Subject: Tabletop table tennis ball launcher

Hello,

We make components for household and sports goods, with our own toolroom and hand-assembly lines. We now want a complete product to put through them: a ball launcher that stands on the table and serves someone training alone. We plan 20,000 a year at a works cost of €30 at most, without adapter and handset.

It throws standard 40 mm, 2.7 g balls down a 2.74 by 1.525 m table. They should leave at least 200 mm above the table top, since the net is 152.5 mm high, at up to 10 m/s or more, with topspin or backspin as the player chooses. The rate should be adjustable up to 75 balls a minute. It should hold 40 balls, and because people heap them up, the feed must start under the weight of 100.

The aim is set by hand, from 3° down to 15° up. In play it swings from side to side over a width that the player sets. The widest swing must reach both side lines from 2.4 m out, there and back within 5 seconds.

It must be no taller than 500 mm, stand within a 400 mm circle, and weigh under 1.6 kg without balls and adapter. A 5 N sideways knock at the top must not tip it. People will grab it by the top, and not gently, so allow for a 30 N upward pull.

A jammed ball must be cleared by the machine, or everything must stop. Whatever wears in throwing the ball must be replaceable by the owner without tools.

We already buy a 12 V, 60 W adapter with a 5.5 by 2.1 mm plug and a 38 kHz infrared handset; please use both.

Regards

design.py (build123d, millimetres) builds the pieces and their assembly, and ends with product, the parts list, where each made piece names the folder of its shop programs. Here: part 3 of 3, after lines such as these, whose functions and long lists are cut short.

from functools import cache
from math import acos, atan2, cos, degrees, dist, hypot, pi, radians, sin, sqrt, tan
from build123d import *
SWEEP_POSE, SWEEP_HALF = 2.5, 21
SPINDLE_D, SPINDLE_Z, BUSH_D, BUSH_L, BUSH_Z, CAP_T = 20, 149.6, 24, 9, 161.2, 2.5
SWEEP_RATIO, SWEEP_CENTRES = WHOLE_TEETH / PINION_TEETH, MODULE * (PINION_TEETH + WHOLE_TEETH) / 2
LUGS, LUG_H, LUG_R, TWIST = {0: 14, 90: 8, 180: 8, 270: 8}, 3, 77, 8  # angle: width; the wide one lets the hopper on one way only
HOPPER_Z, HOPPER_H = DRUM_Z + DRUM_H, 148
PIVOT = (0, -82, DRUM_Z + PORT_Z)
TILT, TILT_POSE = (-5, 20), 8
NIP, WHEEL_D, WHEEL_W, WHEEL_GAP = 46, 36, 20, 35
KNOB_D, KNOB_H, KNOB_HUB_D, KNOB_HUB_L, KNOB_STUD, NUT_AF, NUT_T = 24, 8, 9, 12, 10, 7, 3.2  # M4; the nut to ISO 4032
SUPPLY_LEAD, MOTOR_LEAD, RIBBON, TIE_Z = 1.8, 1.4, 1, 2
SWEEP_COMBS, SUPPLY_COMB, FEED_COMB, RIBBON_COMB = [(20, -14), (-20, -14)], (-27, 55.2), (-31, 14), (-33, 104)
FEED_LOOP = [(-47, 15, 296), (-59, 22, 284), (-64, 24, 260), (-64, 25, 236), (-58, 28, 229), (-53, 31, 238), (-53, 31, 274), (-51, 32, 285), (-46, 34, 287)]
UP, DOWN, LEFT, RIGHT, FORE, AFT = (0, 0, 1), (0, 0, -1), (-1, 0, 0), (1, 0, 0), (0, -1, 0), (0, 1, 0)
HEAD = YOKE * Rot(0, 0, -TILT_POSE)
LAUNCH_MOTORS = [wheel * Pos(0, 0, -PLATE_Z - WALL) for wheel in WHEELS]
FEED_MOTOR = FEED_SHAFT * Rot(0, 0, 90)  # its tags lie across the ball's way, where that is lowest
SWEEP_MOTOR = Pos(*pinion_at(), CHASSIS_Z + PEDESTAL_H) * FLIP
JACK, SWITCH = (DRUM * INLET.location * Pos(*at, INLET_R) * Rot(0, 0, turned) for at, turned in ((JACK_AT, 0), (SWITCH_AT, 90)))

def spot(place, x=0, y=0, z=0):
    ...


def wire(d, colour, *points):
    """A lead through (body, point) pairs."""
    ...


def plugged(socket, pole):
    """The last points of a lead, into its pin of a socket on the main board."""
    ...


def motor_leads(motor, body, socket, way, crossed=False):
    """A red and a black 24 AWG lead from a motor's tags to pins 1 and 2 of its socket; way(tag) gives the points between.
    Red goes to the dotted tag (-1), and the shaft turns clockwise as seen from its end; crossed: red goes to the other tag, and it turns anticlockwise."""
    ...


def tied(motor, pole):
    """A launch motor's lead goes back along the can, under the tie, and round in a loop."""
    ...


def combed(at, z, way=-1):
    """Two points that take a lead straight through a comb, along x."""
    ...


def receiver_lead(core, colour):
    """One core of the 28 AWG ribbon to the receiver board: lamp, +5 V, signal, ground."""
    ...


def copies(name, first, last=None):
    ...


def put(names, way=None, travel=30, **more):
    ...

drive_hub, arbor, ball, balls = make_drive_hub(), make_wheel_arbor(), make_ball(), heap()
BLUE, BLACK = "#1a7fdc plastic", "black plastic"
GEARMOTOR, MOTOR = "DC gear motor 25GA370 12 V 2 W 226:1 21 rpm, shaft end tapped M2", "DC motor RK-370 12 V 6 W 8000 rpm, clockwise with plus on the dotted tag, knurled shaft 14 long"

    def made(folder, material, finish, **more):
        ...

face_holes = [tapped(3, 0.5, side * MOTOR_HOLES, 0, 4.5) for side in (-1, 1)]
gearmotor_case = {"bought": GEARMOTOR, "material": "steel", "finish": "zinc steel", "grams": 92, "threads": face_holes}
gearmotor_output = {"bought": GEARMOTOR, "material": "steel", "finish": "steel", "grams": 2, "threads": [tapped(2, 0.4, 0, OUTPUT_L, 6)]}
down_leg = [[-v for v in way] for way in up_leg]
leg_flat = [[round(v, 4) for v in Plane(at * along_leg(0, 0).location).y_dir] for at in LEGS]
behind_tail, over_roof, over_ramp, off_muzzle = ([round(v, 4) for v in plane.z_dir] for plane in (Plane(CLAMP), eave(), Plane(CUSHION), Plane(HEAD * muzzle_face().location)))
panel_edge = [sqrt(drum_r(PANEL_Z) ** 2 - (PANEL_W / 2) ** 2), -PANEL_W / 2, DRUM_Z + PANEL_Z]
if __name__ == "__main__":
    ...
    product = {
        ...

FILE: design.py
        "pieces": {
            "Base": made("base", "ABS", BLACK),
            "Leg socket": made("leg_socket", "ABS", BLACK),
            "Leg": made("leg", "aluminium 6063-T6", "aluminium"),
            "Foot plug": made("foot_plug", "ABS", BLACK),
            "Suction foot": made("foot", "TPE", "black rubber"),
            "Pivot bush": made("pivot_bush", "acetal (POM)", "white plastic"),
            "Glide ring": made("glide_ring", "acetal (POM)", BLACK),
            "Magnet": {"bought": "MAGNET 6x3"},
            "Pivot cap": made("pivot_cap", "ABS", BLACK),
            "Chassis": made("chassis", "ABS", BLACK),
            "Sweep gearmotor": gearmotor_case,
            "Sweep gearmotor shaft": gearmotor_output,
            "Drive hub": made("drive_hub", "sintered steel", "steel"),
            "Sweep pinion": made("sweep_pinion", "acetal (POM)", "white plastic"),
            "Shell": made("shell", "ABS", BLUE),
            "Front cover": made("front_cover", "ABS", BLUE),
            "Receiver window": made("receiver_window", "PC", "#241012 plastic"),  # clear to infrared
            "Receiver board": made("receiver_board", "FR4", "green plastic"),
            "Lamp": {"bought": "LED 5", "finish": "white plastic"},
            "Side panel": made("side_panel", "ABS", BLUE),
            "Panel window": made("panel_window", "PC", "#2b2826 plastic"),
            "Power jack": {"bought": "JACK 5.5x2.1"},
            "Jack nut": {"bought": "ISO4035 M8x1"},
            "Power switch": {"bought": "SWITCH rocker"},
            "Right cheek": made("right_cheek", "PA6-GF30", BLACK),
            "Left cheek": made("left_cheek", "PA6-GF30", BLACK),
            "Main board": made("main_board", "FR4", "green plastic"),
            "Right head half": made("right_head_half", "ABS", BLACK),
            "Left head half": made("left_head_half", "ABS", BLACK),
            "Cushion": made("cushion", "foam", "black rubber"),  # a ball rebounds from it to under a sixth of its fall
            "Tilt quadrant": made("quadrant", "PA6-GF30", BLACK),
            "Clamp nut": {"bought": "ISO4032 M4"},
            "Friction washer": {"bought": "NYLON M4"},
            "Thumb screw": {"bought": "lobed thumb screw M4x10, 24 mm nylon head", "material": "steel", "finish": BLACK, "grams": 8,
                            "threads": [{"male": True, "d": 4, "pitch": 0.7, "from": [0, 0, 0], "to": [0, 0, -KNOB_STUD]}]},
            "Launch motor": {"bought": MOTOR, "material": "steel", "finish": "zinc steel", "grams": 46, "threads": face_holes},
            "Launch motor shaft": {"bought": MOTOR, "material": "steel", "finish": "steel", "grams": 0.6},
            "Wheel arbor": made("wheel_arbor", "sintered steel", "steel"),
            "Wheel screw": {"bought": "knurled thumb screw M3x6, 12 mm nylon head with cross recess, locking patch", "material": "steel", "finish": BLACK, "grams": 1,
                            "threads": [{"male": True, "d": 3, "pitch": 0.5, "from": [0, 0, 0], "to": [0, 0, -6]}]},
            "Wheel hub": made("wheel_hub", "PA6", BLACK),
            "Visor": made("visor", "PP", BLACK),
            "Tyre": made("tyre", "foam", "#3a3a3c rubber"),  # microcellular polyurethane, 0.45 g/cm3, modulus 0.6 MPa
            "Deck": made("deck", "ABS", BLACK),
            "Feed gearmotor": gearmotor_case,
            "Feed gearmotor shaft": gearmotor_output,
            "Thrust washer": made("thrust_washer", "acetal (POM)", "white plastic"),
            "Rotor": made("rotor", "PC", "clear"),
            "Shaft screw": {"bought": "ISO7045 M2x6"},  # with a nylon locking patch, as have the motors' screws
            "Stirring spring": made("stirring_spring", "stainless steel 304", "stainless steel", flexible=True),
            "Hopper": made("hopper", "ABS", BLUE),
            "Guard": made("guard", "PP", BLACK),
            "Wiper": made("wiper", "TPE", "black rubber"),  # 60 Shore A
            "Rim clip": made("rim_clip", "ABS", BLACK),
            "Suppression capacitor": {"bought": "ceramic disc capacitor 10 nF 50 V", "material": "ceramic", "finish": "#c87a2a plastic", "grams": 0.2},
            "Motor screw": {"bought": "ISO7045 M3x5"},
            "Gearmotor screw": {"bought": "ISO7045 M3x6"},
            "Cable tie": {"bought": "cable tie 100 x 2.5", "material": "PA6", "finish": "white plastic", "grams": 0.3},
            "Screw": {"bought": "TAPPING 2.9x9.5"},
            "Small screw": {"bought": "TAPPING 2.2x6.5"},
            "Ball": {"bought": "table tennis ball 40 mm", "material": "ABS", "finish": "#f7b916 plastic", "grams": 2.7, "prop": True},
        },
        "bodies": {
            "tripod": ["Base-1", "Pivot bush-1", "Glide ring-1", "Magnet-1", *copies("Leg socket", 1, 3), *copies("Screw", 22, 30), *copies("Leg", 1, 3), *copies("Foot plug", 1, 3), *copies("Suction foot", 1, 3)],
            "drum": ["Chassis-1", "Pivot cap-1", "Sweep gearmotor-1", "Shell-1", "Front cover-1", "Receiver window-1", "Receiver board-1", "Lamp-1", "Side panel-1", "Panel window-1",
                     "Power jack-1", "Jack nut-1", "Power switch-1", "Right cheek-1", "Left cheek-1", "Main board-1", "Deck-1", "Feed gearmotor-1", "Thrust washer-1", "Hopper-1", "Guard-1", "Wiper-1",
                     "Tilt quadrant-1", *copies("Screw", 31, 32),
                     *copies("Rim clip", 1, 4), *copies("Suppression capacitor", 3, 4), *copies("Gearmotor screw", 1, 4), *copies("Screw", 5, 21), *copies("Small screw", 1, 6),
                     *copies("Ball", 1, len(balls))],  # the balls lie loose, and the rotor stirs and takes them
            "pinion": ["Sweep gearmotor shaft-1", "Drive hub-2", "Sweep pinion-1", "Shaft screw-2"],
            "rotor": ["Feed gearmotor shaft-1", "Drive hub-1", "Rotor-1", "Shaft screw-1", "Stirring spring-1"],
            "head": ["Left head half-1", "Right head half-1", "Visor-1", "Cushion-1", "Clamp nut-1", "Friction washer-1", "Thumb screw-1", *copies("Launch motor", 1, 2), *copies("Suppression capacitor", 1, 2),
                     *copies("Cable tie", 1, 2), *copies("Motor screw", 1, 4), *copies("Screw", 1, 4)],
            "upper wheel": ["Launch motor shaft-1", "Wheel arbor-1", "Wheel hub-1", "Tyre-1", "Wheel screw-1"],
            "lower wheel": ["Launch motor shaft-2", "Wheel arbor-2", "Wheel hub-2", "Tyre-2", "Wheel screw-2"],
        },
        "joins": [
            *([f"Leg-{k}", f"Foot plug-{k}", "glue"] for k in (1, 2, 3)),
            *([f"Leg-{k}", f"Suction foot-{k}", "press"] for k in (1, 2, 3)),  # stretched on, over the plug's lip
            ["Side panel-1", "Shell-1", "snap"], ["Power switch-1", "Chassis-1", "snap"],
            ["Hopper-1", "Shell-1", "snap"],  # a bayonet with a detent
            ["Front cover-1", "Shell-1", "snap"], ["Front cover-1", "Chassis-1", "snap"],
            ["Cushion-1", "Left head half-1", "glue"], ["Cushion-1", "Right head half-1", "glue"],
            ["Receiver window-1", "Front cover-1", "glue"], ["Panel window-1", "Side panel-1", "glue"], ["Lamp-1", "Receiver board-1", "solder"],
            ["Magnet-1", "Base-1", "glue"], ["Wiper-1", "Guard-1", "snap"],
            ["Visor-1", "Right head half-1", "snap"],
            ["Stirring spring-1", "Rotor-1", "press"],  # wound onto its peg
            *(join for k in (1, 2) for join in ([f"Wheel arbor-{k}", f"Launch motor shaft-{k}", "press"], [f"Tyre-{k}", f"Wheel hub-{k}", "glue"], [f"Cable tie-{k}", f"Launch motor-{k}", "tie"])),
            *([name, "Hopper-1", "glue"] for name in copies("Rim clip", 1, 4)),
            *([f"Suppression capacitor-{k}", motor, "solder"] for k, motor in enumerate(("Launch motor-1", "Launch motor-2", "Feed gearmotor-1", "Sweep gearmotor-1"), 1)),
        ],
        "joints": [
            {"name": "sweep", "type": "hinge", "on": "tripod", "moves": "drum", "at": [0, 0, BUSH_Z - BUSH_L / 2], "axis": UP, "range": [SWEEP_POSE - SWEEP_HALF, SWEEP_POSE + SWEEP_HALF]},
            {"name": "sweep pinion", "type": "hinge", "on": "drum", "moves": "pinion", "at": spot(SWEEP_MOTOR), "axis": UP},
            {"name": "feed", "type": "hinge", "on": "drum", "moves": "rotor", "at": spot(FEED_MOTOR), "axis": UP},
            {"name": "tilt", "type": "hinge", "on": "drum", "moves": "head", "at": PIVOT, "axis": LEFT, "range": [end - TILT_POSE for end in TILT], "holds_by": ["Friction washer-1", "Tilt quadrant-1"]},
            {"name": "upper wheel", "type": "hinge", "on": "head", "moves": "upper wheel", "at": spot(LAUNCH_MOTORS[0]), "axis": LEFT},
            {"name": "lower wheel", "type": "hinge", "on": "head", "moves": "lower wheel", "at": spot(LAUNCH_MOTORS[1]), "axis": RIGHT},
        ],
        "couples": [{"follows": "sweep pinion", "drive": "sweep", "ratio": SWEEP_RATIO, "between": ["Sweep pinion-1", "Base-1"]}],
        "stops": [{"joint": "tilt", "at": end - TILT_POSE, "between": ["Right head half-1", "Right cheek-1"]} for end in TILT],
        "drives": [
            # Each gearmotor gives 0.35 N m at 21 rpm; its bridge's current limit sets the peak, 0.45 N m (2.9 N m an ampere over 0.03 A). The sweep's teeth pass nine tenths.
            {"joint": "sweep", "by": ["Sweep gearmotor-1", "Sweep gearmotor shaft-1"], "rated": 1.8, "peak": 2.3, "speed": 21.5},
            {"joint": "feed", "by": ["Feed gearmotor-1", "Feed gearmotor shaft-1"], "rated": 0.35, "peak": 0.45, "speed": 126},
            {"joint": "upper wheel", "by": ["Launch motor-1", "Launch motor shaft-1"], "rated": 0.005, "peak": 0.025, "speed": 48000},
            {"joint": "lower wheel", "by": ["Launch motor-2", "Launch motor shaft-2"], "rated": 0.005, "peak": 0.025, "speed": 48000},
        ],
        "tools": [{"on": "Left head half-1", "at": spot(HEAD, NIP), "payload_kg": 0.0027}],  # one ball, between the wheels

        # Rails: +12 V 5 A from a bought adapter, by jack and rocker switch (5 A and 6 A; the switch cuts all drives) and 20 AWG leads to J1 (JST VH, 10 A),
        # then fuse F1 (5 A) and Q3, which blocks a reversed adapter; +5 V 100 mA from U1. All peaks at once: 2 + 2 + 0.19 + 0.19 + 0.1 = 4.5 A; running, 1.4 A.
        # Upper wheel, 0.5 A (2 A at start): Q1, J2.  Lower wheel, the same: Q2, J3; its leads are crossed at the motor, so that the two wheels turn against each other.
        # Sweep and feed, 0.15 A each (held to 0.19 A): H-bridges U4, J4 and U3, J5.  Infrared receiver and lamp, +5 V: the controller U2's input and output, J6.
        # Every 100 ms U2 lets each motor coast for 3 ms and reads its back-EMF through a divider: 2.8 V or more at the slowest setting, none when it is held, whatever the duty or the current limit.
        # A wheel under half its set speed for half a second stops all drives and sounds; behind that, each wheel has a resettable fuse (F2, F3: holds 0.5 A, trips at 1 A) inside its flyback loop.
        # A rotor that stands for 0.3 s, also from the start, is backed up an eighth of a turn and tried again; the third time, all drives stop and it sounds.
        # Hall sensor U5, +5 V, on the board: the field of the base's magnet changes sign at mid-sweep. From there U2 sums the sweep motor's speed, and turns it round at the width that is set, 0 to 21 degrees.
        # A bought 38 kHz handset starts and stops play and sets wheels, feed and sweep. It and the adapter are loose accessories
        # All of it rides in the drum, so no lead crosses the sweep; the wheels' leads hang in loops for the tilt.
        # J5 and J6 open upward, 19 under the shell's rim, and are plugged once the shell is on; the feed's leads have a loop that lets the deck be held 130 above its seat.
        "cables": [
            wire(SUPPLY_LEAD, "red", ("drum", spot(JACK, 0, 0, -13)), ("drum", (-5, 61, 175)), ("drum", (6, 58, 173)), ("drum", spot(SWITCH, -3.5, 0, -17))),
            wire(SUPPLY_LEAD, "red", ("drum", spot(SWITCH, 3.5, 0, -17)), ("drum", (6, 57, 179.5)), ("drum", (-6, 55, 178)), ("drum", (-16, 55.2, 171)), *combed(SUPPLY_COMB, 169.9), ("drum", (-39, 55.5, 171)),
                 ("drum", (-49, 52, 176)), ("drum", (-56, 46, 186)), *plugged("supply", -1)),
            wire(SUPPLY_LEAD, "black", ("drum", spot(JACK, 3, 0, -12.5)), ("drum", (-12, 62, 174)), ("drum", (-16, 57, 169.5)), *combed(SUPPLY_COMB, 168), ("drum", (-39, 55.5, 168.8)), ("drum", (-51, 52, 173)),
                 ("drum", (-59, 45, 187)), *plugged("supply", 1)),
            *motor_leads(0, "head", "upper", lambda p: [*tied(0, p), ("drum", (-56 + p, -34, 232)), ("drum", (-57 + p, -20, 220)), ("drum", (-58 + p, -2, 216))]),
            *motor_leads(1, "head", "lower", lambda p: [*tied(1, p), ("drum", (-59 + p, -34, 200)), ("drum", (-59 + p, -20, 190)), ("drum", (-58 + p, 0, 195))], crossed=True),
            *motor_leads(2, "drum", "feed", lambda p: [("drum", at) for at in ([(3, -4.5, 288.6), (-9, -4, 288.6)] if p < 0 else []) + [(-16.5, 4 + p, 292.5), (-21, 13, 297.8 + 0.75 * p)]]
                         + combed(FEED_COMB, 298.2 + 0.75 * p) + [("drum", (x, y + p, z)) for x, y, z in FEED_LOOP]),
            *motor_leads(3, "drum", "sweep", lambda p: [("drum", at) for at in ((47, -25 - 4 * p, 232), (44 + p, -14, 224), (41 + p, -13, 182), (33, -14, 169.5 + 0.75 * p))] + [*combed(SWEEP_COMBS[0], 168.7 + 0.75 * p),
                                                        *combed(SWEEP_COMBS[1], 168.7 + 0.75 * p), ("drum", (-38, -12, 168.7 + 0.75 * p)), ("drum", (-51, 2 - p, 168.5)), ("drum", (-58, 28 + p, 170.5))]),
            *(receiver_lead(core, colour) for core, colour in enumerate(("yellow", "red", "white", "black"))),
        ],
        # The owner changes a wheel without tools: switch off, pull off the front cover and the visor, tilt the head up for the upper wheel or down for the lower,
        # undo its thumb screw, slide it 17 to the right off its arbor, and draw it out forward.
        "order": [
            *({"group": f"wheel {k}", "steps": [put(f"Wheel hub-{k}"), put(f"Tyre-{k}", RIGHT)]} for k in (1, 2)),
            {"group": "yoke", "steps": [
                put("Left head half-1"), *(put([f"Launch motor-{k}", f"Launch motor shaft-{k}"], LEFT) for k in (1, 2)), put(copies("Motor screw", 1, 4), RIGHT),
                put(copies("Wheel arbor", 1, 2), RIGHT),  # pressed on against an anvil at the shaft's rear end
                put(copies("Suppression capacitor", 1, 2), LEFT), put(copies("Cable tie", 1, 2), in_place="tied"), put("Clamp nut-1", RIGHT), put("Right head half-1", RIGHT, 40), put(copies("Screw", 1, 4), RIGHT),
                put("Cushion-1", over_ramp, 50), put("@wheel 1", RIGHT, 40), put("@wheel 2", RIGHT, 40), put(copies("Wheel screw", 1, 2), RIGHT), put("Visor-1", off_muzzle, 40),
                put("Right cheek-1", RIGHT), put("Left cheek-1", LEFT, 40), put("Main board-1", LEFT), put(copies("Screw", 5, 8), LEFT)]},
            {"group": "receiver", "steps": [put("Receiver board-1"), put("Lamp-1", FORE)]},
            {"group": "cover", "steps": [put("Front cover-1"), put("Receiver window-1", AFT), put("@receiver", AFT), put(copies("Small screw", 1, 2), AFT)]},
            {"group": "deck", "steps": [put("Deck-1"), put(["Feed gearmotor-1", "Feed gearmotor shaft-1"], DOWN, 90), put("Suppression capacitor-3", DOWN), put(copies("Gearmotor screw", 1, 2), UP)]},
            {"group": "pinion", "steps": [put("Sweep pinion-1"), put("Drive hub-2", UP)]},
            {"group": "panel", "steps": [put("Side panel-1"), put("Panel window-1", RIGHT)]},
            {"group": "guard", "steps": [put("Guard-1"), put("Wiper-1", over_roof, 10)]},
            {"group": "hopper", "steps": [put("Hopper-1"), put("@guard", UP, 110), put(copies("Small screw", 3, 6), UP, 110), put(copies("Rim clip", 1, 4), UP)]},
            *({"group": f"leg {k}", "steps": [put(f"Leg-{k}"), put(f"Foot plug-{k}", down_leg[k - 1]), put(f"Suction foot-{k}", down_leg[k - 1])]} for k in (1, 2, 3)),
            {"group": "base", "steps": [put("Base-1"), put(["Pivot bush-1", "Glide ring-1", "Magnet-1"], UP)]},
            put("Chassis-1"), put("Power jack-1", AFT), put("Jack nut-1", FORE, 15), put("Power switch-1", AFT),
            put(["Sweep gearmotor-1", "Sweep gearmotor shaft-1"], UP), put("Suppression capacitor-4", UP), put(copies("Gearmotor screw", 3, 4), DOWN),
            put("@yoke", UP), put(copies("Screw", 9, 12), DOWN), put("Tilt quadrant-1", AFT), put(copies("Screw", 31, 32), UP),
            put("Shell-1", UP, 150), put("@cover", FORE, 40), put("@deck", UP, 40), put(copies("Screw", 13, 20), UP, 40), put("Friction washer-1", behind_tail), put("Thumb screw-1", behind_tail),
            put("Thrust washer-1", UP), put("Drive hub-1", UP), put("Rotor-1", UP, 60), put("Shaft screw-1", UP), put("Stirring spring-1", UP),
            put("@pinion", DOWN), put("Shaft screw-2", DOWN), put("@base", DOWN, 40), put("Pivot cap-1", DOWN), put("Screw-21", DOWN),
            put(copies("Leg socket", 1, 3), DOWN), put(copies("Screw", 22, 27), DOWN),
            *(step for k in (1, 2, 3) for step in (put(f"@leg {k}", down_leg[k - 1]), put(f"Screw-{27 + k}", leg_flat[k - 1], 15))),
            put("@panel", RIGHT, 40, turn={"at": panel_edge, "axis": UP, "angle": -60}),
            put("@hopper", UP, 110, turn={"at": [0, 0, HOPPER_Z], "axis": UP, "angle": -TWIST}),
            *(put(name, UP, 160) for name in copies("Ball", 1, len(balls))),
        ],
        "show": [
            {"move": {"tilt": -10}, "seconds": 1},  # set by hand, by the knob at the rear
            {"light": True, "move": {"upper wheel": 1440, "lower wheel": 1080}, "seconds": 1, "steady": True},
            {"move": {"upper wheel": 2880, "lower wheel": 2160, "feed": 90, "sweep": SWEEP_POSE - SWEEP_HALF}, "seconds": 1, "steady": True},
            {"move": {"upper wheel": 5760, "lower wheel": 4320, "feed": 270, "sweep": SWEEP_POSE + SWEEP_HALF}, "seconds": 2, "steady": True},
            {"move": {"upper wheel": 7200, "lower wheel": 5400, "feed": 360, "sweep": SWEEP_POSE}, "seconds": 1, "steady": True},
            {"move": {"tilt": 10}, "seconds": 1},
        ],
        "carries": [{"on": ["Rotor-1"], "newtons": 2.7}],  # a hundred balls
        "spec": {"grams": 1400, "volts": 12, "watts": 60,
                 "loads": [{"on": f"Tyre-{k}", "newtons": 20, "way": [round(side * v, 4) for v in Plane(HEAD).y_dir]} for k, side in ((1, 1), (2, -1))]},  # a ball in the nip presses both at once, for 3 ms
    }
